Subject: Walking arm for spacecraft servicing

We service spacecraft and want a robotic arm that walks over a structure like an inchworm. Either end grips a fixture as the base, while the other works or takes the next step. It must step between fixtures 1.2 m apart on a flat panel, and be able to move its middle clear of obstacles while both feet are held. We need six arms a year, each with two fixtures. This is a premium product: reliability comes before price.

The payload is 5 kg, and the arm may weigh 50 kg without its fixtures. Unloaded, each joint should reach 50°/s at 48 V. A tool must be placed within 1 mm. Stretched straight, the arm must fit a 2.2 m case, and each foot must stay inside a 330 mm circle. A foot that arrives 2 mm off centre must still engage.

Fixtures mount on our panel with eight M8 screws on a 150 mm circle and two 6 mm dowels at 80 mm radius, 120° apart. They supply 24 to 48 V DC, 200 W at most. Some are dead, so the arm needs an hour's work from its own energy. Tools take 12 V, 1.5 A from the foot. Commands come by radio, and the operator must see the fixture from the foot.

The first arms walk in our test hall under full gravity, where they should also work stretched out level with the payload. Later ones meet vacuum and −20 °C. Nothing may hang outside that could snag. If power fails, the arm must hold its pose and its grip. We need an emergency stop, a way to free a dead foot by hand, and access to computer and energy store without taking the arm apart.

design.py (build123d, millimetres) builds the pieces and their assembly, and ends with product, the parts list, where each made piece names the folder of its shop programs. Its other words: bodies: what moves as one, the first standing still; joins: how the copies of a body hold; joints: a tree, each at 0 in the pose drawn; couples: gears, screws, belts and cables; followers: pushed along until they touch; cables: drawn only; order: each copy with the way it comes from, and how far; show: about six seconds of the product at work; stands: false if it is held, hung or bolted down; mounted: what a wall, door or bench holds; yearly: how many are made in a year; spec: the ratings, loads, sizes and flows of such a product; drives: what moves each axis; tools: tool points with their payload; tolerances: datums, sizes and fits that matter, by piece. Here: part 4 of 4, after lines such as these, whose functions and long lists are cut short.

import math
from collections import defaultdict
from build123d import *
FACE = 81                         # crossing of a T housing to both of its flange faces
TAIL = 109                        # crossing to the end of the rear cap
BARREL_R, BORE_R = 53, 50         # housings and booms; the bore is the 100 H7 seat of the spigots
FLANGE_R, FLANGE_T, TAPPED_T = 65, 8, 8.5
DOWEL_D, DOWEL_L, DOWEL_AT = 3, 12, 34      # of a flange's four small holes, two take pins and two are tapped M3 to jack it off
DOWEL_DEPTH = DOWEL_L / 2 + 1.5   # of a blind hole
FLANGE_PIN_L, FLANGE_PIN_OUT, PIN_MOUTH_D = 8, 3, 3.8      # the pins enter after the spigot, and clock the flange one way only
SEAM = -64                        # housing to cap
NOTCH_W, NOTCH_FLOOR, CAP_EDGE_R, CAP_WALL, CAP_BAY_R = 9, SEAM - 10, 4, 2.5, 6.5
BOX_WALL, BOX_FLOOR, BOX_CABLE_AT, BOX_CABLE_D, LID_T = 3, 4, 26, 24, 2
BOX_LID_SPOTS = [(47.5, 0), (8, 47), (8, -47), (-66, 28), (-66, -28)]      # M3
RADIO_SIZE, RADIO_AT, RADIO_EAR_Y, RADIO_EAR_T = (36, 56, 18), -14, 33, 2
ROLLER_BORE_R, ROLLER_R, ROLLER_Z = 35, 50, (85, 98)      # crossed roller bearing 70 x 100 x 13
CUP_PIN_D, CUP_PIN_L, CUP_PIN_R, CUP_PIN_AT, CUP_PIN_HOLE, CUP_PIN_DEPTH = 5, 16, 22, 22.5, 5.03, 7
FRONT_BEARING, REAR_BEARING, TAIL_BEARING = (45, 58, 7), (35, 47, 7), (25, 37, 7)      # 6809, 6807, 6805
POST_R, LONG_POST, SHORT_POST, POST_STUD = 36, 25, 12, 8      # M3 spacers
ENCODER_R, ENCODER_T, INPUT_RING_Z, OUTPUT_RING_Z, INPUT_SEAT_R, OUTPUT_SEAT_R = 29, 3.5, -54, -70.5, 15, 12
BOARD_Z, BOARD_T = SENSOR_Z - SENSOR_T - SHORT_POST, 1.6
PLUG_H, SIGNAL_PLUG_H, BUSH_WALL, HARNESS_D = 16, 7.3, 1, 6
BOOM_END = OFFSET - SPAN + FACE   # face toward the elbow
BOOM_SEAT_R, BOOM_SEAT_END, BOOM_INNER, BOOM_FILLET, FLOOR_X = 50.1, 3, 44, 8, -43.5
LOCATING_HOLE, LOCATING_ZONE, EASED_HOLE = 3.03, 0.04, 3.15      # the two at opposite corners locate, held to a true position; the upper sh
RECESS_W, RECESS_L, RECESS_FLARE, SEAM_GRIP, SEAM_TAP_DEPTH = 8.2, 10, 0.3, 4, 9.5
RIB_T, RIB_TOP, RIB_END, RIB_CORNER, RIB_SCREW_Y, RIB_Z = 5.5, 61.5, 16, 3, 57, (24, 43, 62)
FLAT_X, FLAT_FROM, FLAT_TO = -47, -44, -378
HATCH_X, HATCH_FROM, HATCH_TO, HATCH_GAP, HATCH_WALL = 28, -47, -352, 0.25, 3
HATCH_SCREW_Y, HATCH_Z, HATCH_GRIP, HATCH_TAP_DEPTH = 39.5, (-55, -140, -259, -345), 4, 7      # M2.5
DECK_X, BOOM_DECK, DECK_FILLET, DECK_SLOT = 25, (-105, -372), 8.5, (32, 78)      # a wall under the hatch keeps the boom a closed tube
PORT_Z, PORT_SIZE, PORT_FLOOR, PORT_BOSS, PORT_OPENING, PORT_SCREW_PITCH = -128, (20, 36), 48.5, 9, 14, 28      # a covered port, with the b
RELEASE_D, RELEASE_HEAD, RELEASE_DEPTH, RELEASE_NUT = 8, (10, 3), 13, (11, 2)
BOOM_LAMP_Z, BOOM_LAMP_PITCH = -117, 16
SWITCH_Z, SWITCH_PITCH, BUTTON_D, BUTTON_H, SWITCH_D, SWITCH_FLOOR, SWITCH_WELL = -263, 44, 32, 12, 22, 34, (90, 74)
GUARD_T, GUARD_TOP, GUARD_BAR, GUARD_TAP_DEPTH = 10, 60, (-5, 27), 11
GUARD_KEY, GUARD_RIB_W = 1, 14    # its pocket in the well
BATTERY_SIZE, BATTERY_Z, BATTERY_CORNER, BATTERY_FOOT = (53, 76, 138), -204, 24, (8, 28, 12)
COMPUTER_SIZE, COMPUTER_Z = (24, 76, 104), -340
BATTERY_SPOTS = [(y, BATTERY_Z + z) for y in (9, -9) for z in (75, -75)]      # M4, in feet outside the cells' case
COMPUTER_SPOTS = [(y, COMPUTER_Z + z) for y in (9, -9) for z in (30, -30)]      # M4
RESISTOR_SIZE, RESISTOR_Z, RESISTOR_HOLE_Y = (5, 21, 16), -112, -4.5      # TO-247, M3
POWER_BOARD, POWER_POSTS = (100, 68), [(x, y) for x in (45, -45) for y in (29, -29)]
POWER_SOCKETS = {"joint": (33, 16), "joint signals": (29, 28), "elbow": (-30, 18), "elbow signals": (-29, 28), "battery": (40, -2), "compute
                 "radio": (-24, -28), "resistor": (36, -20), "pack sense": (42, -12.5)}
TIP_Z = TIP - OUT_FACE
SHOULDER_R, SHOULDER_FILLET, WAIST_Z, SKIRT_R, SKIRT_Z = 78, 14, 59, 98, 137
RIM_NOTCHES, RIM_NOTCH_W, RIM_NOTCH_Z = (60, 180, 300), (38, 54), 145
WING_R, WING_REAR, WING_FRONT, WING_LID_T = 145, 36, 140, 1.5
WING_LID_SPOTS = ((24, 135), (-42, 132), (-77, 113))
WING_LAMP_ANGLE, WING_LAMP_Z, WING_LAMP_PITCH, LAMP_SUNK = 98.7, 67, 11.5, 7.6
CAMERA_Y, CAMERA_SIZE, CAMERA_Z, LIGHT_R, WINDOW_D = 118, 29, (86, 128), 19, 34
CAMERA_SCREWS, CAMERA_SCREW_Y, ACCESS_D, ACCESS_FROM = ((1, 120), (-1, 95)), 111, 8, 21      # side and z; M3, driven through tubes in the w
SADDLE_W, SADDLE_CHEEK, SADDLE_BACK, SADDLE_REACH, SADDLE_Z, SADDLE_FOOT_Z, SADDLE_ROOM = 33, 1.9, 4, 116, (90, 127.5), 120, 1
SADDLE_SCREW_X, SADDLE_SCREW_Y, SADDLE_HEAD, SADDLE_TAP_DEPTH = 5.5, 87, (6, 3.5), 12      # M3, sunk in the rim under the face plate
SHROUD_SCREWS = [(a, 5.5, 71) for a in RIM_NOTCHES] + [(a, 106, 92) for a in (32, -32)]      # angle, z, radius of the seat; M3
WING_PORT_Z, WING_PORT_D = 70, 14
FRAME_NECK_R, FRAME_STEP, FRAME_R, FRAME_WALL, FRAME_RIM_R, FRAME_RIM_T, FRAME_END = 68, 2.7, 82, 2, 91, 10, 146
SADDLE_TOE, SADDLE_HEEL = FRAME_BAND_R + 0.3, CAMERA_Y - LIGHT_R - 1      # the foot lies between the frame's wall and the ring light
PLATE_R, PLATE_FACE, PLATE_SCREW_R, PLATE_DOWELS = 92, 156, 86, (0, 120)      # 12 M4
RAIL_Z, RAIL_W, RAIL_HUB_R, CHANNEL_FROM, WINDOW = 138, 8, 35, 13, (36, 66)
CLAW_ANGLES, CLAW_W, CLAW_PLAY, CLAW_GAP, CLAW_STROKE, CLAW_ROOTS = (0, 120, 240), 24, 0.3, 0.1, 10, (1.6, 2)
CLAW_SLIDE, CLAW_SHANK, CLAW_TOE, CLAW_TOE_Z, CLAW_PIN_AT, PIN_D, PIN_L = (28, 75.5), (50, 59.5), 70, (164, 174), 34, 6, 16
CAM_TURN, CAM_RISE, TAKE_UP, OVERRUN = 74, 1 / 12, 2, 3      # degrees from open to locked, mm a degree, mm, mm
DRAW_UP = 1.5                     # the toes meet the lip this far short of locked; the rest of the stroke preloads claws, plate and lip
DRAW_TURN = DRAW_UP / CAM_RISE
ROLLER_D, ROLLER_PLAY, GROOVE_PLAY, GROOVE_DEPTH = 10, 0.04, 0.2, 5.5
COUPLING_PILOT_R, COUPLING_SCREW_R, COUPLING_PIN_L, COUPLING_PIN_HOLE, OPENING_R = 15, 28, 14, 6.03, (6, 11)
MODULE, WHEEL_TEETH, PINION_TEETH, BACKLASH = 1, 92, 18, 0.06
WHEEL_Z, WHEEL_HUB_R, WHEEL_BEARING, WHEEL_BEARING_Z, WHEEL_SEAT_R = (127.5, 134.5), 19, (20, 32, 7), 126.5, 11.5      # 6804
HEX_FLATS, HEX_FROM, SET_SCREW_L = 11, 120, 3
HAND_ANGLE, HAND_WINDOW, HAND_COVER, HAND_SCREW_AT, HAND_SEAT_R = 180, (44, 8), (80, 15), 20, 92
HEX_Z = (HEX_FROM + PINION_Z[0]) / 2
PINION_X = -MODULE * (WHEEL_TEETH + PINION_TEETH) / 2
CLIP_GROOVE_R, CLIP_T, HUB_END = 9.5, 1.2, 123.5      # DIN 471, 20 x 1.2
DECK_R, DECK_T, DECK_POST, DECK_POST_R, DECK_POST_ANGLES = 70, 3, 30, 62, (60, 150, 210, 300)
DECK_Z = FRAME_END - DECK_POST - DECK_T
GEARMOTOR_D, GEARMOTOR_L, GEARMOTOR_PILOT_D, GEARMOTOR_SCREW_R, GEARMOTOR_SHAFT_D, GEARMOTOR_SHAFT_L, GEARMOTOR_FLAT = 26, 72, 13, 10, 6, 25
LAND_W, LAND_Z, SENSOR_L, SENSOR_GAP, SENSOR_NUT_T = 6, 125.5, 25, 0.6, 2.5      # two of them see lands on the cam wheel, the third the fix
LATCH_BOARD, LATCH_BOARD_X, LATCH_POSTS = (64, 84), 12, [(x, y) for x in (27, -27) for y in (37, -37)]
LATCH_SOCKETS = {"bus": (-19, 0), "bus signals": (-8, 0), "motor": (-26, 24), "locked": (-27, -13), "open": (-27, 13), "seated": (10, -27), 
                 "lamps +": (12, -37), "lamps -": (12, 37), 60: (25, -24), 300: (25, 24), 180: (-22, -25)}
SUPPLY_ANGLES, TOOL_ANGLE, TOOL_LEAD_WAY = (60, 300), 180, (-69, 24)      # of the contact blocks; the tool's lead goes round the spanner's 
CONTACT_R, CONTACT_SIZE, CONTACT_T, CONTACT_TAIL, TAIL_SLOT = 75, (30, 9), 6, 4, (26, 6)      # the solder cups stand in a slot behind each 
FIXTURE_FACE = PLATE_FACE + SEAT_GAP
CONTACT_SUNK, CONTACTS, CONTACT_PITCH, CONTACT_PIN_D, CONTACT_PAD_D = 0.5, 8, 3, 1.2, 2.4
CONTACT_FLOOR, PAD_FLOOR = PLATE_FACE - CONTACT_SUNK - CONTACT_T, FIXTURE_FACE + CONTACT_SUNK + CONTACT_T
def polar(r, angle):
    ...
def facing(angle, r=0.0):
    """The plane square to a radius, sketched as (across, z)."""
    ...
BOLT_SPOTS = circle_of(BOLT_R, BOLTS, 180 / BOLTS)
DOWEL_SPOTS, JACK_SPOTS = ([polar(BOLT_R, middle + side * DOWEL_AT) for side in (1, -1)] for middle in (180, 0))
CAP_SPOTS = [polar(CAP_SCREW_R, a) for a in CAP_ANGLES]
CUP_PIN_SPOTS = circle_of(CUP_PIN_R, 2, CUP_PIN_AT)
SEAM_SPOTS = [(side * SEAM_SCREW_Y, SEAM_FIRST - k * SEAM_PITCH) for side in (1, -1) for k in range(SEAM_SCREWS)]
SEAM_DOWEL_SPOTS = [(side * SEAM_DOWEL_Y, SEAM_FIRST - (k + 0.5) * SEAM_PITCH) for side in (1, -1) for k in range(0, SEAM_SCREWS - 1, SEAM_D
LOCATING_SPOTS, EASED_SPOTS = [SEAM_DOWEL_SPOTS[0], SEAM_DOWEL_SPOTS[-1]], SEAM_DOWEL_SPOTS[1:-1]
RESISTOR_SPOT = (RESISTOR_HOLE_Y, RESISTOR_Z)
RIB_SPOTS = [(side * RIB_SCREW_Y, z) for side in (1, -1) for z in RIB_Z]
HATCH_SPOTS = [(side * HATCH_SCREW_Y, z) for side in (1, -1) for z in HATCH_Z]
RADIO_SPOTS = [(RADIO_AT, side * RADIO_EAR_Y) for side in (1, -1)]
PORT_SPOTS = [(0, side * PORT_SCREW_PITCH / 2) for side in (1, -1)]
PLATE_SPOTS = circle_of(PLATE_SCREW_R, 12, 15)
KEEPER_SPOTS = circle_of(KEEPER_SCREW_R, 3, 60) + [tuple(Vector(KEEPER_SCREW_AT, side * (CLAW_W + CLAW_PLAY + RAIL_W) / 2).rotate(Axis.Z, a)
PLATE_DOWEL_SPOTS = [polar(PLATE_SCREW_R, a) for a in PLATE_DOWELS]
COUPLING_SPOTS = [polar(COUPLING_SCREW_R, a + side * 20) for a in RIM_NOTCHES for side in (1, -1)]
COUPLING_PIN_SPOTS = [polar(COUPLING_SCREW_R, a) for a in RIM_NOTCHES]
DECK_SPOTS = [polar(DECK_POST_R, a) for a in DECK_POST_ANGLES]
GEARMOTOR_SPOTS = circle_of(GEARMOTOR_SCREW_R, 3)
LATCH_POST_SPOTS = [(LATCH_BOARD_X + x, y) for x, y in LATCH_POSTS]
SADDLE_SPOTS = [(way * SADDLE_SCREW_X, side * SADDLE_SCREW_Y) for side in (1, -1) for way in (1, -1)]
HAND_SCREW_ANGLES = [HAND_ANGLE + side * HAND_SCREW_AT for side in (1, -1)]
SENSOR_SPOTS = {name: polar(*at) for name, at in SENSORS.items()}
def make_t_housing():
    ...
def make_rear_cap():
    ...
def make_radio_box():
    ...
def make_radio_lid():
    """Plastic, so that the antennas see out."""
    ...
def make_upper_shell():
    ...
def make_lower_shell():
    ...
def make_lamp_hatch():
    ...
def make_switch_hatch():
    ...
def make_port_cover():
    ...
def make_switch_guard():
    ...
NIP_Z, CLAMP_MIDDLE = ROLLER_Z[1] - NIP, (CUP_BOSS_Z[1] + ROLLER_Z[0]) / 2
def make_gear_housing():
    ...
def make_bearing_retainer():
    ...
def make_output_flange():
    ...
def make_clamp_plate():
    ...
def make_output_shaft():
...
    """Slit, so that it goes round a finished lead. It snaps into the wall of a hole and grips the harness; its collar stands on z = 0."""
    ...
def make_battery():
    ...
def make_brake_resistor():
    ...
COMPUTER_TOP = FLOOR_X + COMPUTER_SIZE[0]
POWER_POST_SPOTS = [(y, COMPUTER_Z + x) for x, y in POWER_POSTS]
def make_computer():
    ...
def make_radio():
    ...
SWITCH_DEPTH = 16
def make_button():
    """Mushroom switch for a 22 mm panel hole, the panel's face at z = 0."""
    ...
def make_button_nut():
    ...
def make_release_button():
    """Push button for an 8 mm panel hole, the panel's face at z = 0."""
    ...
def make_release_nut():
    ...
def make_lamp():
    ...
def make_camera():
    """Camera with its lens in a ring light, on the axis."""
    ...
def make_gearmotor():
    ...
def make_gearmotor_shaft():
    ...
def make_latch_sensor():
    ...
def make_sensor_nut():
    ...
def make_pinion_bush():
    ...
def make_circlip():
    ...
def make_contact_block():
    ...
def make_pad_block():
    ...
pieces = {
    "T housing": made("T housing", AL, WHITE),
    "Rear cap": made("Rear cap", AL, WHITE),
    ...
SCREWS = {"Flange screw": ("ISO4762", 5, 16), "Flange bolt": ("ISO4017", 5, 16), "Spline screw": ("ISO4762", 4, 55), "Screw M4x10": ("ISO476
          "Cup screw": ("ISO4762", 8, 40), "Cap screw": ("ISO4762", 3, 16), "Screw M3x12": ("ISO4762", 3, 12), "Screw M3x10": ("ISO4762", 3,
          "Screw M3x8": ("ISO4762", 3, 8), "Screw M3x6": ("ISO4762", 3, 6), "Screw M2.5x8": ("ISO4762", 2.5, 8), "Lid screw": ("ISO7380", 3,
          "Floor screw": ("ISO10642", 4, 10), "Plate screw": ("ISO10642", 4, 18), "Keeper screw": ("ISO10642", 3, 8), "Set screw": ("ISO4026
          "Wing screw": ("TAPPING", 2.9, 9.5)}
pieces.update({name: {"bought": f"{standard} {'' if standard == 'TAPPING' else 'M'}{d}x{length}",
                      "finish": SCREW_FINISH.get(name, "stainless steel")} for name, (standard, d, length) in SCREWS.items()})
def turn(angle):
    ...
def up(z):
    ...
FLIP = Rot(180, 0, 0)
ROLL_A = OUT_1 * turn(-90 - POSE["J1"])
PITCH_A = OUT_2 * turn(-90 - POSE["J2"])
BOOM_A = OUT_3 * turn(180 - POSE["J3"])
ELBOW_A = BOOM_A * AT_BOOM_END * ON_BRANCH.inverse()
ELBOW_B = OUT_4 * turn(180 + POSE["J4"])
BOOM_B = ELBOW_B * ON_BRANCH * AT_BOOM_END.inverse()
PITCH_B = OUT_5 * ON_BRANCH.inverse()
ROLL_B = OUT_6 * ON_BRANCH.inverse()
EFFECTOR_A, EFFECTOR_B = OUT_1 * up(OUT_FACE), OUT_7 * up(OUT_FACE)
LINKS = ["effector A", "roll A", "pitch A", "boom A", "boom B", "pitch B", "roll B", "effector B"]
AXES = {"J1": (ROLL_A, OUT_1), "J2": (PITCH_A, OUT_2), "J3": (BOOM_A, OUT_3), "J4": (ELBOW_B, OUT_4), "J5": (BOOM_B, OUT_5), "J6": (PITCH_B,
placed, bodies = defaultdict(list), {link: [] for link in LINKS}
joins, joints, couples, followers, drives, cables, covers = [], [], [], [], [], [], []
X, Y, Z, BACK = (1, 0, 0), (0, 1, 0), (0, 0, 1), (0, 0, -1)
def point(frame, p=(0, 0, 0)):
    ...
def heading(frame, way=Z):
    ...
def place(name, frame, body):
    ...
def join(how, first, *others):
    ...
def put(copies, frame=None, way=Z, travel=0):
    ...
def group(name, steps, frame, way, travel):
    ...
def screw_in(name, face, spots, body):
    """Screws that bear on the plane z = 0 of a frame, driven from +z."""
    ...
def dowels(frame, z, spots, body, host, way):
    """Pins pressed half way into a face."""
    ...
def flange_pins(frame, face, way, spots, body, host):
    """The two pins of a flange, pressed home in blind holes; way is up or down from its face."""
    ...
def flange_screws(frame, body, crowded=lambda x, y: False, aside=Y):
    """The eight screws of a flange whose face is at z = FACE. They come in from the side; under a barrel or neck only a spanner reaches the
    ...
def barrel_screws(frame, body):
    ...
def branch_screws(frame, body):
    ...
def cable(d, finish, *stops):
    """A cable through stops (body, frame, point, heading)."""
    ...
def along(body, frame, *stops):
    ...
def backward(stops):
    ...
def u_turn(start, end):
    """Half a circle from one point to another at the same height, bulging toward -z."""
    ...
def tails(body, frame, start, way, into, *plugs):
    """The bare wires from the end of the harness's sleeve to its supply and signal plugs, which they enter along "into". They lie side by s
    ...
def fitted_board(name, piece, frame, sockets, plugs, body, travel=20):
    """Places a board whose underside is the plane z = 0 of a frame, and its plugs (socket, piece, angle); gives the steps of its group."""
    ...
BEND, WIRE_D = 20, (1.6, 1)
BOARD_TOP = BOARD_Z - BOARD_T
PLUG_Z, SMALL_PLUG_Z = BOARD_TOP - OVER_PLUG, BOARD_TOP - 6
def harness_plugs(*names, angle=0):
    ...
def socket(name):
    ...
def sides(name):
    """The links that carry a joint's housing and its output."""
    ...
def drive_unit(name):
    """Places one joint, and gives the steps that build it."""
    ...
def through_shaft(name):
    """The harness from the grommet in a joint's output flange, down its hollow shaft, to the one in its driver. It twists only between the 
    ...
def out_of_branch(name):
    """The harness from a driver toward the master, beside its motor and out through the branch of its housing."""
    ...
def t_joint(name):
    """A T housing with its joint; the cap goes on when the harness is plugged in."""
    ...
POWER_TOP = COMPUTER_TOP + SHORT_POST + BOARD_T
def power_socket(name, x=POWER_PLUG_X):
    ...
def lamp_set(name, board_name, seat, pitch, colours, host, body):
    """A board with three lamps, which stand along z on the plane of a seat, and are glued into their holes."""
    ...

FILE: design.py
def boom(name):
    """A boom with its roll joint, battery, computer, power board, brake resistor and hatch.

    Battery and computer are unscrewed from outside, and are lifted out with the upper shell off; that leaves sideways, once its seam and flange screws are out.
    The hatch goes on when the harness is plugged in.
    """
    frame, link = AXES[name][0], sides(name)[0]
    side = lambda x: frame * Location(Plane.YZ.offset(x))
    lower, upper, battery, computer, resistor = (place(piece, frame, link) for piece in ("Lower shell", "Upper shell", "Battery", "Computer", "Brake resistor"))
    posts = [place("Short spacer", side(COMPUTER_TOP) * Pos(*spot), link) for spot in POWER_POST_SPOTS]
    board_frame = side(POWER_TOP - BOARD_T) * Pos(0, COMPUTER_Z) * turn(90)
    floor = frame * Location(facing(180, -FLAT_X))
    steps = [put(lower), dowels(side(0), 0, SEAM_DOWEL_SPOTS, link, lower, Z), put([battery, computer, resistor], frame, X, 60),
             screw_in("Floor screw", floor, BATTERY_SPOTS + COMPUTER_SPOTS, link), screw_in("Screw M3x8", side(FLOOR_X + RESISTOR_SIZE[0]), [RESISTOR_SPOT], link),
             put(posts, frame, X, POST_STUD + 1),
             *fitted_board(name + " power", "Radio power board" if name == "J3" else "Power board", board_frame, POWER_SOCKETS, [*harness_plugs("joint", "elbow"), ("battery", "Pack plug", 90)], link),
             screw_in("Screw M3x6", board_frame * up(BOARD_T), POWER_POSTS, link),
             flange_pins(frame, BOOM_END, BACK, DOWEL_SPOTS, link, lower),
             put(upper, frame, X, 30), screw_in("Screw M3x10", side(SEAM_GRIP), SEAM_SPOTS, link), screw_in("Screw M3x10", side(RIB_T), RIB_SPOTS, link),
             *group(name + " drive", drive_unit(name), frame, Z, 170), *flange_screws(frame, link)]
    panel = power_socket("panel", POWER_TOP + 8)
    if name == "J3":
        hatch = place("Lamp hatch", frame, link)
        seat = side(BARREL_R - LAMP_SUNK) * Pos(0, BOOM_LAMP_Z)
        fittings = [lamp_set("boom lamps", "Boom lamp board", seat, BOOM_LAMP_PITCH, ("Green", "Blue", "Blue"), hatch, link), put("@boom lamps", seat, BACK, 25)]
        cable(3.5, "grey rubber", *along(link, frame, ((BARREL_R - LAMP_SUNK - BOARD_T, -7, BOOM_LAMP_Z), (-1, 0, 0)), ((HATCH_X + 3, -7, BOOM_LAMP_Z - 12), BACK),
                                         ((HATCH_X + 3, 0, SWITCH_Z + 20), BACK), ((DECK_X - 5, 5, SWITCH_Z - 20), BACK), ((panel[0] + 16, panel[1], panel[2] + 16), BACK), (panel, (-1, 0, 0))))
    else:
        hatch = place("Switch hatch", frame, link)
        well, fittings = side(SWITCH_FLOOR) * Pos(0, SWITCH_Z), []
        for button, way in (("Stop button", -1), ("Power button", 1)):
            seat = well * Pos(0, way * SWITCH_PITCH / 2)
            fittings += [put(place(button, seat, link), seat, Z, 35), put(place("Button nut", seat * up(-HATCH_WALL) * FLIP, link), seat, BACK, 15)]
            start = (SWITCH_FLOOR - SWITCH_DEPTH + 4, SWITCH_D / 2, SWITCH_Z + way * SWITCH_PITCH / 2)
            cable(2.5, "grey rubber", *along(link, frame, (start, Y), ((start[0], panel[1] + way * 1.5, start[2] - 17), BACK), ((panel[0], panel[1] + way * 1.5, panel[2]), (-1, 0, 0))))
        guard = Location(Plane((-GUARD_T / 2, 0, -GUARD_KEY), x_dir=Y, z_dir=X))
        fittings += [put(place("Switch guard", well * guard, link), well, Z, 20), screw_in("Screw M4x10", well * up(HATCH_X - SWITCH_FLOOR) * FLIP, [(0, 0)], link)]
        port = side(PORT_FLOOR) * Pos(0, PORT_Z)
        release = [put(place("Port cover", port, link)), put(place("Release button", port * up(WING_LID_T), link), port, Z, 15), put(place("Release nut", port * FLIP, link), port, BACK, 15)]
        fittings += [*group("brake release", release, port, Z, 20), screw_in("Wing screw", port * up(WING_LID_T), PORT_SPOTS, link)]
        x, y, z = (HATCH_X + SWITCH_FLOOR - HATCH_WALL) / 2, 10, SWITCH_Z + DECK_SLOT[1] / 2      # its lead lies on the deck, and goes down in a corner of the slot
        cable(2, "grey rubber", *along(link, frame, ((PORT_FLOOR + WING_LID_T - RELEASE_DEPTH, 0, PORT_Z), (-1, 0, 0)), ((x, 0, PORT_Z - 8), BACK), ((x, y, z), BACK),
                                       ((x - 6.5, y, z - 6.5), (-1, 0, 0)), ((x - 15, y + 1, z - 15), BACK), ((panel[0] + 14, panel[1] - 4, panel[2] + 16), BACK),
                                       ((panel[0], panel[1] - 4, panel[2]), (-1, 0, 0))))
    plug = power_socket("battery")
    cable(5, "red rubber", *along(link, frame, ((0, plug[1], BATTERY_Z - BATTERY_SIZE[2] / 2), BACK), (plug, BACK)))
    plug = power_socket("pack sense", POWER_TOP + 8)
    cable(3, "grey rubber", *along(link, frame, ((*plug[:2], BATTERY_Z - BATTERY_SIZE[2] / 2), BACK), (plug, BACK)))
    plug, beside = power_socket("resistor", POWER_TOP + 10), (FLOOR_X + BATTERY_SIZE[0] / 2, (BATTERY_SIZE[1] / 2 + BOOM_INNER) / 2)
    cable(3.5, "red rubber", *along(link, frame, ((FLOOR_X + RESISTOR_SIZE[0] / 2, RESISTOR_SIZE[1] / 2, RESISTOR_Z), Y), ((*beside, BATTERY_Z + BATTERY_SIZE[2] / 2 - 5), BACK),
                                    ((*beside, BATTERY_Z - BATTERY_SIZE[2] / 2 + 15), BACK), ((plug[0], beside[1] - 4, plug[2] + 22), (0.3, -0.6, -0.7)), (plug, (0, -0.5, -1))))
    plug = power_socket("computer", POWER_TOP + 10)
    cable(3, "blue rubber", *along(link, frame, (plug, BACK), ((plug[0], plug[1], COMPUTER_Z - COMPUTER_SIZE[2] / 2), BACK),
                                   (((plug[0] + FLOOR_X + 12) / 2, plug[1], BOOM_END - 7), (-1, 0, 0)), ((FLOOR_X + 12, plug[1], COMPUTER_Z - COMPUTER_SIZE[2] / 2), Z)))
    start, end = (0, -10, PLUG_Z - 18), power_tails(name, "joint", 1)
    for d, plug, high in zip(WIRE_D, ("in", "in signals"), (PLUG_H, SIGNAL_PLUG_H)):
        cable(d, "white rubber", *along(link, frame, (start, Z), ((*socket(plug), BOARD_TOP - high), Z)))
    cable(HARNESS_D, "black rubber", *along(link, frame, (start, BACK), ((end[0], 0, BATTERY_Z + BATTERY_SIZE[2] / 2), BACK), ((end[0], end[1], BATTERY_Z), BACK), (end, BACK)))
    covers.extend([*group(name + " hatch", [put(hatch), *fittings], frame, X, 40), screw_in("Screw M2.5x8", side(HATCH_X + HATCH_GRIP), HATCH_SPOTS, link)])
    return steps


def power_tails(name, port, way):
    """The wires at a port of the power board; gives the end of the harness's sleeve, which lies up or down the boom from it."""
    plugs = power_socket(port, POWER_TOP + PLUG_H), power_socket(port + " signals", POWER_TOP + SIGNAL_PLUG_H)
    end = (POWER_TOP + PLUG_H + 3 * WIRE_D[0] + 0.2, (plugs[0][1] + plugs[1][1]) / 2, plugs[0][2] + way * 28)
    tails(sides(name)[0], AXES[name][0], end, (0, 0, -way), (-1, 0, 0), *plugs)
    return end


def out_of_boom(name):
    """The harness from a power board to the boom's elbow end."""
    return along(sides(name)[0], AXES[name][0], (power_tails(name, "elbow", -1), BACK))


def radio():
    link, frame = "boom A", ELBOW_A
    floor = frame * up(SEAM - BOX_FLOOR) * FLIP
    start = power_socket("radio", POWER_TOP + 8)
    cable(3, "blue rubber", *along(link, BOOM_A, (start, X), ((start[0] + 12, start[1], start[2] - 12), BACK), ((start[0] + 12, start[1] - 4, BOOM_END), BACK)),
          *along(link, frame, ((BOX_CABLE_AT, 0, SEAM + 6), BACK), ((BOX_CABLE_AT, 0, SEAM - BOX_FLOOR), BACK), ((RADIO_AT + RADIO_SIZE[0] / 2, 0, SEAM - BOX_FLOOR - 13), (-1, 0, 0))))
    return [put(place("Radio box", frame, link), frame, BACK, 10),
            screw_in("Cap screw", frame * up(NOTCH_FLOOR) * FLIP, [(x, y) for x, y in CAP_SPOTS if x > 0], link), screw_in("Screw M3x10", floor, [(x, y) for x, y in CAP_SPOTS if x < 0], link),
            put(place("Radio", floor * Pos(RADIO_AT, 0), link), frame, BACK, 45), screw_in("Screw M3x6", floor * up(RADIO_EAR_T), RADIO_SPOTS, link),
            put(place("Radio lid", frame * up(-TAIL), link), frame, BACK, 5), screw_in("Lid screw", frame * up(-TAIL) * FLIP, BOX_LID_SPOTS, link)]


# ================================================================ end effectors
LATCH_BOARD_Z = DECK_Z - SHORT_POST
LATCH_TOP = LATCH_BOARD_Z - BOARD_T


def latch_socket(name, high=8):
    x, y = LATCH_SOCKETS[name]
    return LATCH_BOARD_X + x, -y, LATCH_TOP - high


def effector_shell(end, frame):
    """Frame and shroud, with cameras and lamps. A saddle comes in through the mouth of its wing, and its foot through the shroud's wall."""
    link = "effector " + end
    shroud, latch_frame = place("Shroud", frame, link), place("Latch frame", frame, link)
    steps, cameras = [put(shroud)], []
    for side, sign in ((1, "+"), (-1, "-")):
        seat = frame * Location(facing(side * WING_LAMP_ANGLE, WING_R - LAMP_SUNK)) * Pos(0, WING_LAMP_Z) * turn(0 if side > 0 else 180)
        inward = heading(seat, BACK)
        steps += [lamp_set(f"lamps {end}{sign}", "Wing lamp board", seat, WING_LAMP_PITCH, ("Red", "Green", "Blue")[::side], shroud, link),
                  {"put": [f"@lamps {end}{sign}"], "path": [[9 * v for v in inward], [100 * v for v in heading(frame)]]}]
        saddle = frame * turn(90 - 90 * side)
        cameras += [{"put": [place("Camera saddle", saddle, link)], "path": [[(SKIRT_R + SADDLE_ROOM - SADDLE_TOE) * v for v in heading(saddle, Y)], [80 * v for v in heading(frame)]]},
                    screw_in("Cap screw", saddle * up(FRAME_END - SADDLE_HEAD[1]), SADDLE_SPOTS[:2], link), put(place("Camera", frame * Pos(0, side * CAMERA_Y), link), frame, Z, 60)]
        for way, z in CAMERA_SCREWS:
            cameras.append(screw_in("Screw M3x6", frame * Location(Plane((way * SADDLE_W / 2, side * CAMERA_SCREW_Y, z), z_dir=(way, 0, 0))), [(0, 0)], link))
        lid = frame * (up(WING_FRONT) if side > 0 else up(WING_FRONT + WING_LID_T) * FLIP)
        cameras += [put(place("Wing lid", lid, link), frame, Z, 25), screw_in("Wing screw", frame * up(WING_FRONT + WING_LID_T), [(x, side * y) for x, y in WING_LID_SPOTS], link)]
        inside, lamp_at = (0, -side, 0), Vector(*polar(WING_R - LAMP_SUNK - BOARD_T, WING_LAMP_ANGLE)) + Vector(*polar(7, WING_LAMP_ANGLE - 90))
        plug = latch_socket("camera " + sign)
        cable(3.5, "blue rubber", *along(link, frame, ((-2.5, side * CAMERA_Y, CAMERA_Z[0]), BACK), ((-2.5, side * (CAMERA_Y - 15), WING_PORT_Z + 1), inside),
                                         ((-2.5, side * 72, WING_PORT_Z + 1), inside), (plug, Z)))
        cable(3.5, "grey rubber", *along(link, frame, ((lamp_at.X, side * lamp_at.Y, WING_LAMP_Z), inside), ((2.5, side * 100, WING_PORT_Z - 2), inside),
                                         ((2.5, side * 72, WING_PORT_Z - 2), inside), (latch_socket("lamps " + sign), Z)))
    steps.append(put(latch_frame, frame, Z, 165))
    for angle in (-90, 90):
        seat = frame * Location(facing(angle, 0.55 - FRAME_BORE_R)) * Pos(0, WING_PORT_Z)
        bush = place("Wing bush", seat, link)
        join("glue", latch_frame, bush)
        steps.append(put(bush, seat, Z, 10))
    steps += [screw_in("Screw M3x12" if z > WAIST_Z else "Screw M3x8", frame * Location(facing(angle, seat)), [(0, z)], link) for angle, z, seat in SHROUD_SCREWS]
    covers.extend([put(place("Release cover", frame, link), frame * Location(facing(HAND_ANGLE)), Z, 25),
                   *[screw_in("Screw M3x12", frame * Location(facing(angle, HAND_SEAT_R)), [(0, HEX_Z)], link) for angle in HAND_SCREW_ANGLES]])
    return steps + cameras + [dowels(frame, FRAME_END, PLATE_DOWEL_SPOTS, link, latch_frame, Z)]

def latch(end, frame):
    """Bolts the effector to its joint, then builds the latch on its face plate and closes the effector with it."""
    link, name = "effector " + end, "latch " + end
    cam, drive = name + " cam", name + " pinion"
    front, rear = (lambda copies, travel: put(copies, frame, Z, travel)), (lambda copies, travel: put(copies, frame, BACK, travel))
    plate, coupling, deck = place("Face plate", frame, link), place("Coupling ring", frame, link), place("Latch deck", frame * up(DECK_Z), link)
    pins = [place("Coupling pin", frame * Pos(x, y, RING_FLOOR - COUPLING_PIN_L), link) for x, y in COUPLING_PIN_SPOTS]
    contacts = [place("Contact block", frame * turn(a) * Pos(CONTACT_R, 0, PLATE_FACE - CONTACT_SUNK), link) for a in RIM_NOTCHES]
    bush = place("Pinion bush", frame * Pos(PINION_X, 0, FRAME_END), link)
    join("press", plate, bush, *pins)
    join("glue", plate, *contacts)
    # Each sensor's face, and the face that its nut bears on.
    heights = {"locked": (LAND_Z - SENSOR_GAP, DECK_Z), "open": (LAND_Z - SENSOR_GAP, DECK_Z), "seated": (FIXTURE_FACE - SENSOR_GAP, FRAME_END)}
    sensors = [place("Latch sensor", frame * Pos(*SENSOR_SPOTS[state], face), link) for state, (face, seat) in heights.items()]
    nuts = [place("Sensor nut", frame * Pos(*SENSOR_SPOTS[state], seat - SENSOR_NUT_T), link) for state, (face, seat) in heights.items()]
    steps = [put(plate), rear(bush, 10), front(pins, 15), front(contacts, 15), front(coupling, 10), screw_in("Flange screw", frame * up(RING_FLOOR), COUPLING_SPOTS, link),
             rear(sensors.pop(), 16), rear(nuts.pop(), 15)]
    wheel, open_claws, rollers = place("Cam wheel", frame * turn(-DRAW_TURN), cam), {}, []
    for k, angle in enumerate(CLAW_ANGLES, 1):
        body, at = f"claw {end}{k}", frame * turn(angle) * Pos(-DRAW_UP, 0)
        claw, pin = place("Claw", at, body), place("Claw pin", at * Pos(CLAW_PIN_AT, 0, FRAME_END - 0.5 - PIN_L), body)
        rollers.append(place("Cam roller", at * Pos(CLAW_PIN_AT, 0), body))      # it turns freely on its pin, but moves with the claw
        join("press", claw, pin)
        inward = [(DRAW_UP - CLAW_STROKE) * v for v in heading(at, X)]
        open_claws.update(dict.fromkeys((claw, pin, rollers[-1]), inward))
        steps += [{"group": body, "steps": [put(claw), rear(pin, 10)]}, {"put": ["@" + body], "path": [[0.8 * v for v in inward], [45 * v for v in heading(frame, BACK)]]}]
        joints.append({"name": body, "type": "slide", "on": link, "moves": body, "at": point(at, (CLAW_PIN_AT, 0, RAIL_Z)), "axis": heading(at, X),
                       "range": [DRAW_UP - CLAW_STROKE - GROOVE_PLAY, DRAW_UP + GROOVE_PLAY / 2]})
        followers.append({"joint": body, "between": [rollers[-1], wheel], "pushed": True})
    steps += [rear(place("Claw keeper", frame * up(KEEPER_Z), link), 15), screw_in("Keeper screw", frame * up(KEEPER_Z) * FLIP, KEEPER_SPOTS, link), rear(rollers, 10)]
    bearing = place("Wheel bearing outer", frame * up(WHEEL_BEARING_Z), cam), place("Wheel bearing inner", frame * up(WHEEL_BEARING_Z), link)
    clip = place("Circlip", frame * up(WHEEL_BEARING_Z - CLIP_T), link)
    join("press", wheel, bearing[0])
    join("press", plate, bearing[1])
    join("snap", clip, plate)
    motor_frame = frame * Pos(PINION_X, 0, 0)
    mesh = motor_frame * turn((180 + DRAW_TURN * WHEEL_TEETH) / PINION_TEETH)
    motor, shaft, pinion = place("Gearmotor", motor_frame * up(DECK_Z), link), place("Gearmotor shaft", mesh * up(DECK_Z), drive), place("Pinion", mesh, drive)
    board_frame = frame * Pos(LATCH_BOARD_X, 0, LATCH_BOARD_Z) * FLIP
    steps += [*group(cam, [put(wheel), rear(bearing, 10)], frame, BACK, 15), rear(clip, 5),
              rear([place("Deck spacer", frame * Pos(x, y, FRAME_END) * FLIP, link) for x, y in DECK_SPOTS], POST_STUD + 1),
              *group(name + " deck", [put(deck), rear([motor, shaft], 25), screw_in("Screw M3x8", motor_frame * up(DECK_Z + DECK_T), GEARMOTOR_SPOTS, link), front(pinion, 20),
                                      screw_in("Set screw", mesh * Location(Plane.YZ.offset(GEARMOTOR_FLAT + SET_SCREW_L)), [(0, HEX_Z)], drive), rear(sensors, 16), rear(nuts, 15),
                                      rear([place("Short spacer", frame * Pos(x, y, DECK_Z) * FLIP, link) for x, y in LATCH_POST_SPOTS], POST_STUD + 1)], frame, BACK, 40),
              screw_in("Screw M3x8", frame * up(DECK_Z) * FLIP, DECK_SPOTS, link),
              *fitted_board(name + " board", "Latch board", board_frame, LATCH_SOCKETS, [*harness_plugs("bus", angle=90), *[(angle, "Supply plug", 0) for angle in SUPPLY_ANGLES]], link, 65),
              screw_in("Screw M3x6", board_frame * up(BOARD_T), LATCH_POSTS, link)]

    # The range ends where the toes wedge on the lip; with no fixture there, the wheel turns on through its take-up
    joints.append({"name": name, "type": "hinge", "on": link, "moves": cam, "at": point(frame, (0, 0, WHEEL_BEARING_Z)), "axis": heading(frame), "range": [DRAW_TURN - CAM_TURN, DRAW_TURN]})
    joints.append({"name": drive, "type": "hinge", "on": link, "moves": drive, "at": point(motor_frame, (0, 0, DECK_Z)), "axis": heading(frame)})
    couples.append({"follows": drive, "drive": name, "ratio": -WHEEL_TEETH / PINION_TEETH, "between": [pinion, wheel]})
    drives.append({"joint": name, "by": [motor, shaft], "rated": 19, "peak": 24, "speed": 30})      # 4 N m x 92 / 18 x 0.93; the peak is at the bridge's limit of 1.9 A

    plug = latch_socket("motor")
    cable(2.5, "red rubber", *along(link, frame, *u_turn((PINION_X, 0, DECK_Z - GEARMOTOR_L), (PINION_X + 22, -12)), (plug, Z)))
    for state, spot in SENSOR_SPOTS.items():
        plug = latch_socket(state)
        cable(2, "grey rubber", *along(link, frame, ((*spot, heights[state][0] - SENSOR_L), BACK), *u_turn((*spot, plug[2]), plug[:2])))
    cups = CONTACT_FLOOR - CONTACT_TAIL
    for angle in SUPPLY_ANGLES:
        plug, (x, y) = latch_socket(angle, PLUG_H + 2), polar(CONTACT_R, angle)
        cable(4, "red rubber", *along(link, frame, ((x, y, cups), BACK), ((x, y, DECK_Z - 8), BACK), (plug, (plug[0] - x, plug[1] - y, 0))))
    plug, (x, y) = latch_socket(TOOL_ANGLE), TOOL_LEAD_WAY
    cable(3, "red rubber", *along(link, frame, ((-CONTACT_R, CONTACT_SIZE[0] / 3, cups), BACK), ((x, y, HEX_FROM), BACK), ((x, y, DECK_Z - 6), BACK), ((x + 14, y, plug[2]), X), (plug, X)))
    return [screw_in("Flange screw", frame * up(FLANGE_T), BOLT_SPOTS, link), *group(name, steps, frame, Z, 125), screw_in("Plate screw", frame * up(PLATE_FACE), PLATE_SPOTS, link)], open_claws


def fixture(end, frame, open_claws):
    """The host's fixture; the effector goes into it with its claws drawn in."""
    ring_copy = place("Fixture", frame, LINKS[0])
    pads = [place("Pad block", frame * turn(a) * Pos(CONTACT_R, 0, FIXTURE_FACE + CONTACT_SUNK) * FLIP, LINKS[0]) for a in RIM_NOTCHES]
    join("glue", ring_copy, *pads)
    return [{"group": "fixture " + end, "steps": [put(ring_copy), put(pads, frame, BACK, 10)]}, {**put("@fixture " + end, frame, Z, 50), "aside": open_claws}]


def into_effector(end, frame):
    plugs = latch_socket("bus", PLUG_H), latch_socket("bus signals", SIGNAL_PLUG_H)
    start = ((plugs[0][0] + plugs[1][0]) / 2, 0, plugs[0][2] - BEND)
    for d, plug in zip(WIRE_D, plugs):
        cable(d, "white rubber", *along("effector " + end, frame, (start, Z), (plug, Z)))
    return [("effector " + end, frame, start, BACK)]


# ================================================================ the arm, from effector A to effector B
order = [*effector_shell("A", EFFECTOR_A), *group("roll A", t_joint("J1"), ROLL_A, BACK, 15)]
latch_a, claws_a = latch("A", EFFECTOR_A)
order += [*latch_a,
          *group("pitch A", t_joint("J2"), ROLL_A, X, 15), *branch_screws(ROLL_A, "roll A"),
          *group("boom A", boom("J3"), PITCH_A, X, 15), *branch_screws(PITCH_A, "pitch A"),
          put(place("T housing", ELBOW_A, "boom A"), BOOM_A, BACK, 15), *branch_screws(ELBOW_A, "boom A"),
          *group("elbow", t_joint("J4"), ELBOW_A, Z, 15), *barrel_screws(ELBOW_A, "boom A"), *radio(),
          *group("boom B", boom("J5"), ELBOW_B, X, 15), *branch_screws(ELBOW_B, "boom B"),
          *group("pitch B", t_joint("J6"), BOOM_B, Z, 15), *branch_screws(PITCH_B, "pitch B"),
          *group("roll B", t_joint("J7"), PITCH_B, Z, 15), *branch_screws(ROLL_B, "roll B"),
          *group("effector B", effector_shell("B", EFFECTOR_B), ROLL_B, Z, 15)]
latch_b, claws_b = latch("B", EFFECTOR_B)
order += [*latch_b, *covers, *fixture("A", EFFECTOR_A, claws_a), *fixture("B", EFFECTOR_B, claws_b)]

# Each run of the harness is a finished lead, whose two plugs pass the 18 mm bore of a joint one behind the other; the slit grommets go on after them.
for run in (into_effector("A", EFFECTOR_A) + through_shaft("J1"), out_of_branch("J1") + through_shaft("J2"), out_of_branch("J2") + through_shaft("J3"),
            out_of_boom("J3") + along("boom A", ELBOW_A, ((0, 0, FACE - 10), Z)) + through_shaft("J4"), out_of_branch("J4") + backward(out_of_boom("J5")),
            out_of_branch("J6") + through_shaft("J5"), out_of_branch("J7") + through_shaft("J6"), into_effector("B", EFFECTOR_B) + through_shaft("J7")):
    cable(HARNESS_D, "black rubber", *run)

BACK_OFF = [(-0.219, 0.081, 0.081, 1.043, -0.183, -0.977, 0.216), (-0.457, 0.185, 0.179, 2.185, -0.378, -2.032, 0.453), (-1.2, 0.4, 0.6, 6.1, -1, -5.8, 1.3)]
LIFTED, STEPPED = (-15, -30, 30, 45, -40, 20, 55), (-75, -20, -10, 20, -10, 60, -10)
GRAPPLED = (0,) * len(AXES)
moves = [(BACK_OFF[0], 0.15), (BACK_OFF[1], 0.1), (BACK_OFF[2], 0.2), (LIFTED, 1.3), (STEPPED, 1.6), (LIFTED, 1.6), (BACK_OFF[2], 1.3), (BACK_OFF[1], 0.2), (BACK_OFF[0], 0.1), (GRAPPLED, 0.15)]
SHOW = [{"move": {"latch B": DRAW_TURN - CAM_TURN}, "seconds": 2.5, "steady": True},
        *[{"move": dict(zip(AXES, angles)), "seconds": seconds, "steady": seconds < 0.5} for angles, seconds in moves],
        {"move": {"latch B": 0}, "seconds": 2.5, "steady": True}]


def locating_holes(side):
    return {"features": [{"at": [side * DOWEL_DEPTH / 2, y, round(z, 1)], "position": LOCATING_ZONE} for y, z in LOCATING_SPOTS]}


def cup_pin_holes(z):
    return {"features": [{"at": [round(x, 2), round(y, 2), z], "position": LOCATING_ZONE} for x, y in CUP_PIN_SPOTS]}


def copies(name, shape):
    return [frame * shape for frame in placed[name]]


def screws(name):
    return copies(name, make_screw(*SCREWS[name]))


if __name__ == "__main__":
    assembly = Compound(children=[
        *copies("T housing", make_t_housing()),  # T housing
        *copies("Rear cap", make_rear_cap()),  # Rear cap
        *copies("Radio box", make_radio_box()),  # Radio box
        *copies("Radio lid", make_radio_lid()),  # Radio lid
        *copies("Upper shell", make_upper_shell()),  # Upper shell
        *copies("Lower shell", make_lower_shell()),  # Lower shell
        *copies("Lamp hatch", make_lamp_hatch()),  # Lamp hatch
        *copies("Switch hatch", make_switch_hatch()),  # Switch hatch
        *copies("Port cover", make_port_cover()),  # Port cover
        *copies("Switch guard", make_switch_guard()),  # Switch guard
        *copies("Gear housing", make_gear_housing()),  # Gear housing
        *copies("Bearing retainer", make_bearing_retainer()),  # Bearing retainer
        *copies("Output flange", make_output_flange()),  # Output flange
        *copies("Clamp plate", make_clamp_plate()),  # Clamp plate
        *copies("Output shaft", make_output_shaft()),  # Output shaft
        *copies("Cable sleeve", make_cable_sleeve()),  # Cable sleeve
        *copies("Bearing plate", make_bearing_plate()),  # Bearing plate
        *copies("Motor housing", make_motor_housing()),  # Motor housing
        *copies("Rotor shaft", make_rotor_shaft()),  # Rotor shaft
        *copies("Sensor plate", make_sensor_plate()),  # Sensor plate
        *copies("Driver board", make_driver_board()),  # Driver board
        *copies("Power board", make_power_board()),  # Power board
        *copies("Radio power board", make_radio_power_board()),  # Radio power board
        *copies("Latch board", make_latch_board()),  # Latch board
        *copies("Wing lamp board", make_wing_lamp_board()),  # Wing lamp board
        *copies("Boom lamp board", make_boom_lamp_board()),  # Boom lamp board
        *copies("Shroud", make_shroud()),  # Shroud
        *copies("Wing lid", make_wing_lid()),  # Wing lid
        *copies("Release cover", make_release_cover()),  # Release cover
        *copies("Camera saddle", make_camera_saddle()),  # Camera saddle
        *copies("Latch frame", make_latch_frame()),  # Latch frame
        *copies("Face plate", make_face_plate()),  # Face plate
        *copies("Coupling ring", make_coupling_ring()),  # Coupling ring
        *copies("Claw", make_claw()),  # Claw
        *copies("Claw keeper", make_claw_keeper()),  # Claw keeper
        *copies("Cam roller", make_cam_roller()),  # Cam roller
        *copies("Cam wheel", make_cam_wheel()),  # Cam wheel
        *copies("Pinion", make_pinion()),  # Pinion
        *copies("Latch deck", make_latch_deck()),  # Latch deck
        *copies("Fixture", make_fixture()),  # Fixture
        *copies("Circular spline", make_circular_spline()),  # Circular spline
        *copies("Flexspline", make_flexspline()),  # Flexspline
        *copies("Wave generator", make_wave_generator()),  # Wave generator
        *copies("Stator", make_stator()),  # Stator
        *copies("Rotor", make_rotor()),  # Rotor
        *copies("Brake body", make_brake_body()),  # Brake body
        *copies("Brake disc", make_brake_disc()),  # Brake disc
        *copies("Roller outer ring", make_roller_ring(True)),  # Roller outer ring
        *copies("Roller inner ring", make_roller_ring(False)),  # Roller inner ring
        *copies("Front bearing outer", make_bearing_ring(FRONT_BEARING, True)),  # Front bearing outer
        *copies("Front bearing inner", make_bearing_ring(FRONT_BEARING, False)),  # Front bearing inner
        *copies("Rear bearing outer", make_bearing_ring(REAR_BEARING, True)),  # Rear bearing outer
        *copies("Rear bearing inner", make_bearing_ring(REAR_BEARING, False)),  # Rear bearing inner
        *copies("Tail bearing outer", make_bearing_ring(TAIL_BEARING, True)),  # Tail bearing outer
        *copies("Tail bearing inner", make_bearing_ring(TAIL_BEARING, False)),  # Tail bearing inner
        *copies("Wheel bearing outer", make_bearing_ring(WHEEL_BEARING, True)),  # Wheel bearing outer
        *copies("Wheel bearing inner", make_bearing_ring(WHEEL_BEARING, False)),  # Wheel bearing inner
        *copies("Lip seal", make_lip_seal()),  # Lip seal
        *copies("Shaft seal", make_shaft_seal()),  # Shaft seal
        *copies("Input encoder ring", make_encoder_ring(INPUT_SEAT_R)),  # Input encoder ring
        *copies("Output encoder ring", make_encoder_ring(OUTPUT_SEAT_R)),  # Output encoder ring
        *copies("Read head", make_read_head()),  # Read head
        *copies("Harness plug", make_plug(2)),  # Harness plug
        *copies("Signal plug", make_signal_plug()),  # Signal plug
        *copies("Motor plug", make_plug(4)),  # Motor plug
        *copies("Supply plug", make_pack_plug()),  # Supply plug
        *copies("Pack plug", make_pack_plug()),  # Pack plug
        *copies("Shaft bush", make_grommet()),  # Shaft bush
        *copies("Wing bush", make_bush(WING_PORT_D / 2, FRAME_WALL + 1.5)),  # Wing bush
        *copies("Deck spacer", make_spacer(DECK_POST)),  # Deck spacer
        *copies("Long spacer", make_spacer(LONG_POST)),  # Long spacer
        *copies("Short spacer", make_spacer(SHORT_POST)),  # Short spacer
        *copies("Battery", make_battery()),  # Battery
        *copies("Brake resistor", make_brake_resistor()),  # Brake resistor
        *copies("Computer", make_computer()),  # Computer
        *copies("Radio", make_radio()),  # Radio
        *copies("Stop button", make_button()),  # Stop button
        *copies("Power button", make_button()),  # Power button
        *copies("Button nut", make_button_nut()),  # Button nut
        *copies("Release button", make_release_button()),  # Release button
        *copies("Release nut", make_release_nut()),  # Release nut
        *copies("Red lamp", make_lamp()),  # Red lamp
        *copies("Green lamp", make_lamp()),  # Green lamp
        *copies("Blue lamp", make_lamp()),  # Blue lamp
        *copies("Camera", make_camera()),  # Camera
        *copies("Gearmotor", make_gearmotor()),  # Gearmotor
        *copies("Gearmotor shaft", make_gearmotor_shaft()),  # Gearmotor shaft
        *copies("Latch sensor", make_latch_sensor()),  # Latch sensor
        *copies("Sensor nut", make_sensor_nut()),  # Sensor nut
        *copies("Pinion bush", make_pinion_bush()),  # Pinion bush
        *copies("Circlip", make_circlip()),  # Circlip
        *copies("Contact block", make_contact_block()),  # Contact block
        *copies("Pad block", make_pad_block()),  # Pad block
        *copies("Dowel", make_dowel(DOWEL_D, DOWEL_L)),  # Dowel
        *copies("Flange pin", make_dowel(DOWEL_D, FLANGE_PIN_L)),  # Flange pin
        *copies("Cup pin", make_dowel(CUP_PIN_D, CUP_PIN_L)),  # Cup pin
        *copies("Claw pin", make_dowel(PIN_D, PIN_L)),  # Claw pin
        *copies("Coupling pin", make_dowel(PIN_D, COUPLING_PIN_L)),  # Coupling pin
        *screws("Flange screw"),  # Flange screw
        *screws("Flange bolt"),  # Flange bolt
        *screws("Spline screw"),  # Spline screw
        *screws("Screw M4x10"),  # Screw M4x10
        *screws("Cup screw"),  # Cup screw
        *screws("Cap screw"),  # Cap screw
        *screws("Screw M3x12"),  # Screw M3x12
        *screws("Screw M3x10"),  # Screw M3x10
        *screws("Screw M3x8"),  # Screw M3x8
        *screws("Screw M3x6"),  # Screw M3x6
        *screws("Screw M2.5x8"),  # Screw M2.5x8
        *screws("Lid screw"),  # Lid screw
        *screws("Floor screw"),  # Floor screw
        *screws("Plate screw"),  # Plate screw
        *screws("Keeper screw"),  # Keeper screw
        *screws("Set screw"),  # Set screw
        *screws("Wing screw"),  # Wing screw
    ])

# Supply: 24 to 48 V, 200 W at peak, from the fixture under either effector or from the two 36 V packs.
# Latch boards: the contact blocks feed the rail through two like XT30 plugs, a 10 A fuse, a soft-starting switch and an ideal diode; each pack does so on its power board.
# Power button: it grounds the power line, which turns on all four switches; with it off the whole arm is dead, on a fixture too.
# On a live fixture each computer has its pack held off the rail by a second switch; if the rail sags under 21 V, that closes again by itself within 0.1 ms.
# Chargers: buck-boost, 1.25 A to 41.5 V from any supply voltage, only while the pack is held off. They end the charge at 0.12 A, and stop by the pack's thermistor
# under 0 and over 60 C. Each computer reads voltage, current and temperature from its charger, pauses it while the arm moves, and switches the pack's heater.
# Main rail, 8.4 A at most: the harness goes from driver to driver through both power boards. It has 4 x 0.75 mm2 for the supply in one plug,
# and in the other two stop lines, the power line, the release line, two EtherCAT pairs and two Ethernet pairs.
# EtherCAT: one master, the computer of boom B. Its junction feeds J5, J6, J7 and latch B, and J4, J3, J2, J1 and latch A, each at port 0; boom A's board only passes the pairs on.
# Ethernet: the cameras' pairs end at the nearer computer. Across the elbow the same pairs link the two computers, and so the master and the radio.
# Each driver board: three-phase bridge, 18 A peak, to its motor; brake switch, pulsed to 0.3 A at any supply voltage; fused 5 V to its two read heads; 3.3 V logic.
# Power boards: 12 V, 2.5 A to computer, pack heater, and radio and boom lamps (boom A) or stop and release lines (boom B).
# Above 53 V each power board turns on its brake resistor, 2.4 A, which passes what the motors feed back to the boom as heat.
# Stop: the button opens both 12 V stop lines. Either one drops every brake and stops the latches at once, and cuts the bridges 0.2 s later, when the brakes hold.
# Each driver reads both lines, reports if they differ, and stays off until the computer resets it.
# Brake release: it needs no computer, and leaves the bridges cut. The button is pressed n times, and the brake of joint n is lifted for as long as the last press is held.
# Latch boards: 12 V, 3 A to the gearmotor's bridge, three sensors, the lamps, the tool contacts and, through a switch, two cameras.
# A foot counts as gripped only when it is seated, its cam stands within the take-up, and the gearmotor has stalled at 1.5 A.
product = {
    "name": "Inchworm space robotic arm",
    "yearly": 6,
    "pieces": pieces,
    "bodies": bodies,
    "joins": joins,
    "joints": joints,
    "couples": couples,
    "followers": followers,
    "drives": drives,
    "tools": [{"on": "Coupling ring-2", "at": point(EFFECTOR_B, (0, 0, TIP_Z)), "payload_kg": 5}],
    "cables": cables,
    "order": order,
    "tolerances": {"Upper shell": locating_holes(1), "Lower shell": locating_holes(-1),
                   "Clamp plate": cup_pin_holes(CLAMP_MIDDLE), "Output flange": cup_pin_holes(ROLLER_Z[0] + CUP_PIN_DEPTH / 2)},
    "show": SHOW,
    "stands": False,
    "mounted": ["Fixture-1", "Fixture-2"],
    "spec": {"grams": 50000 + 2 * 2400, "volts": 48, "watts": 200},      # the arm, and the two fixtures of the host
}
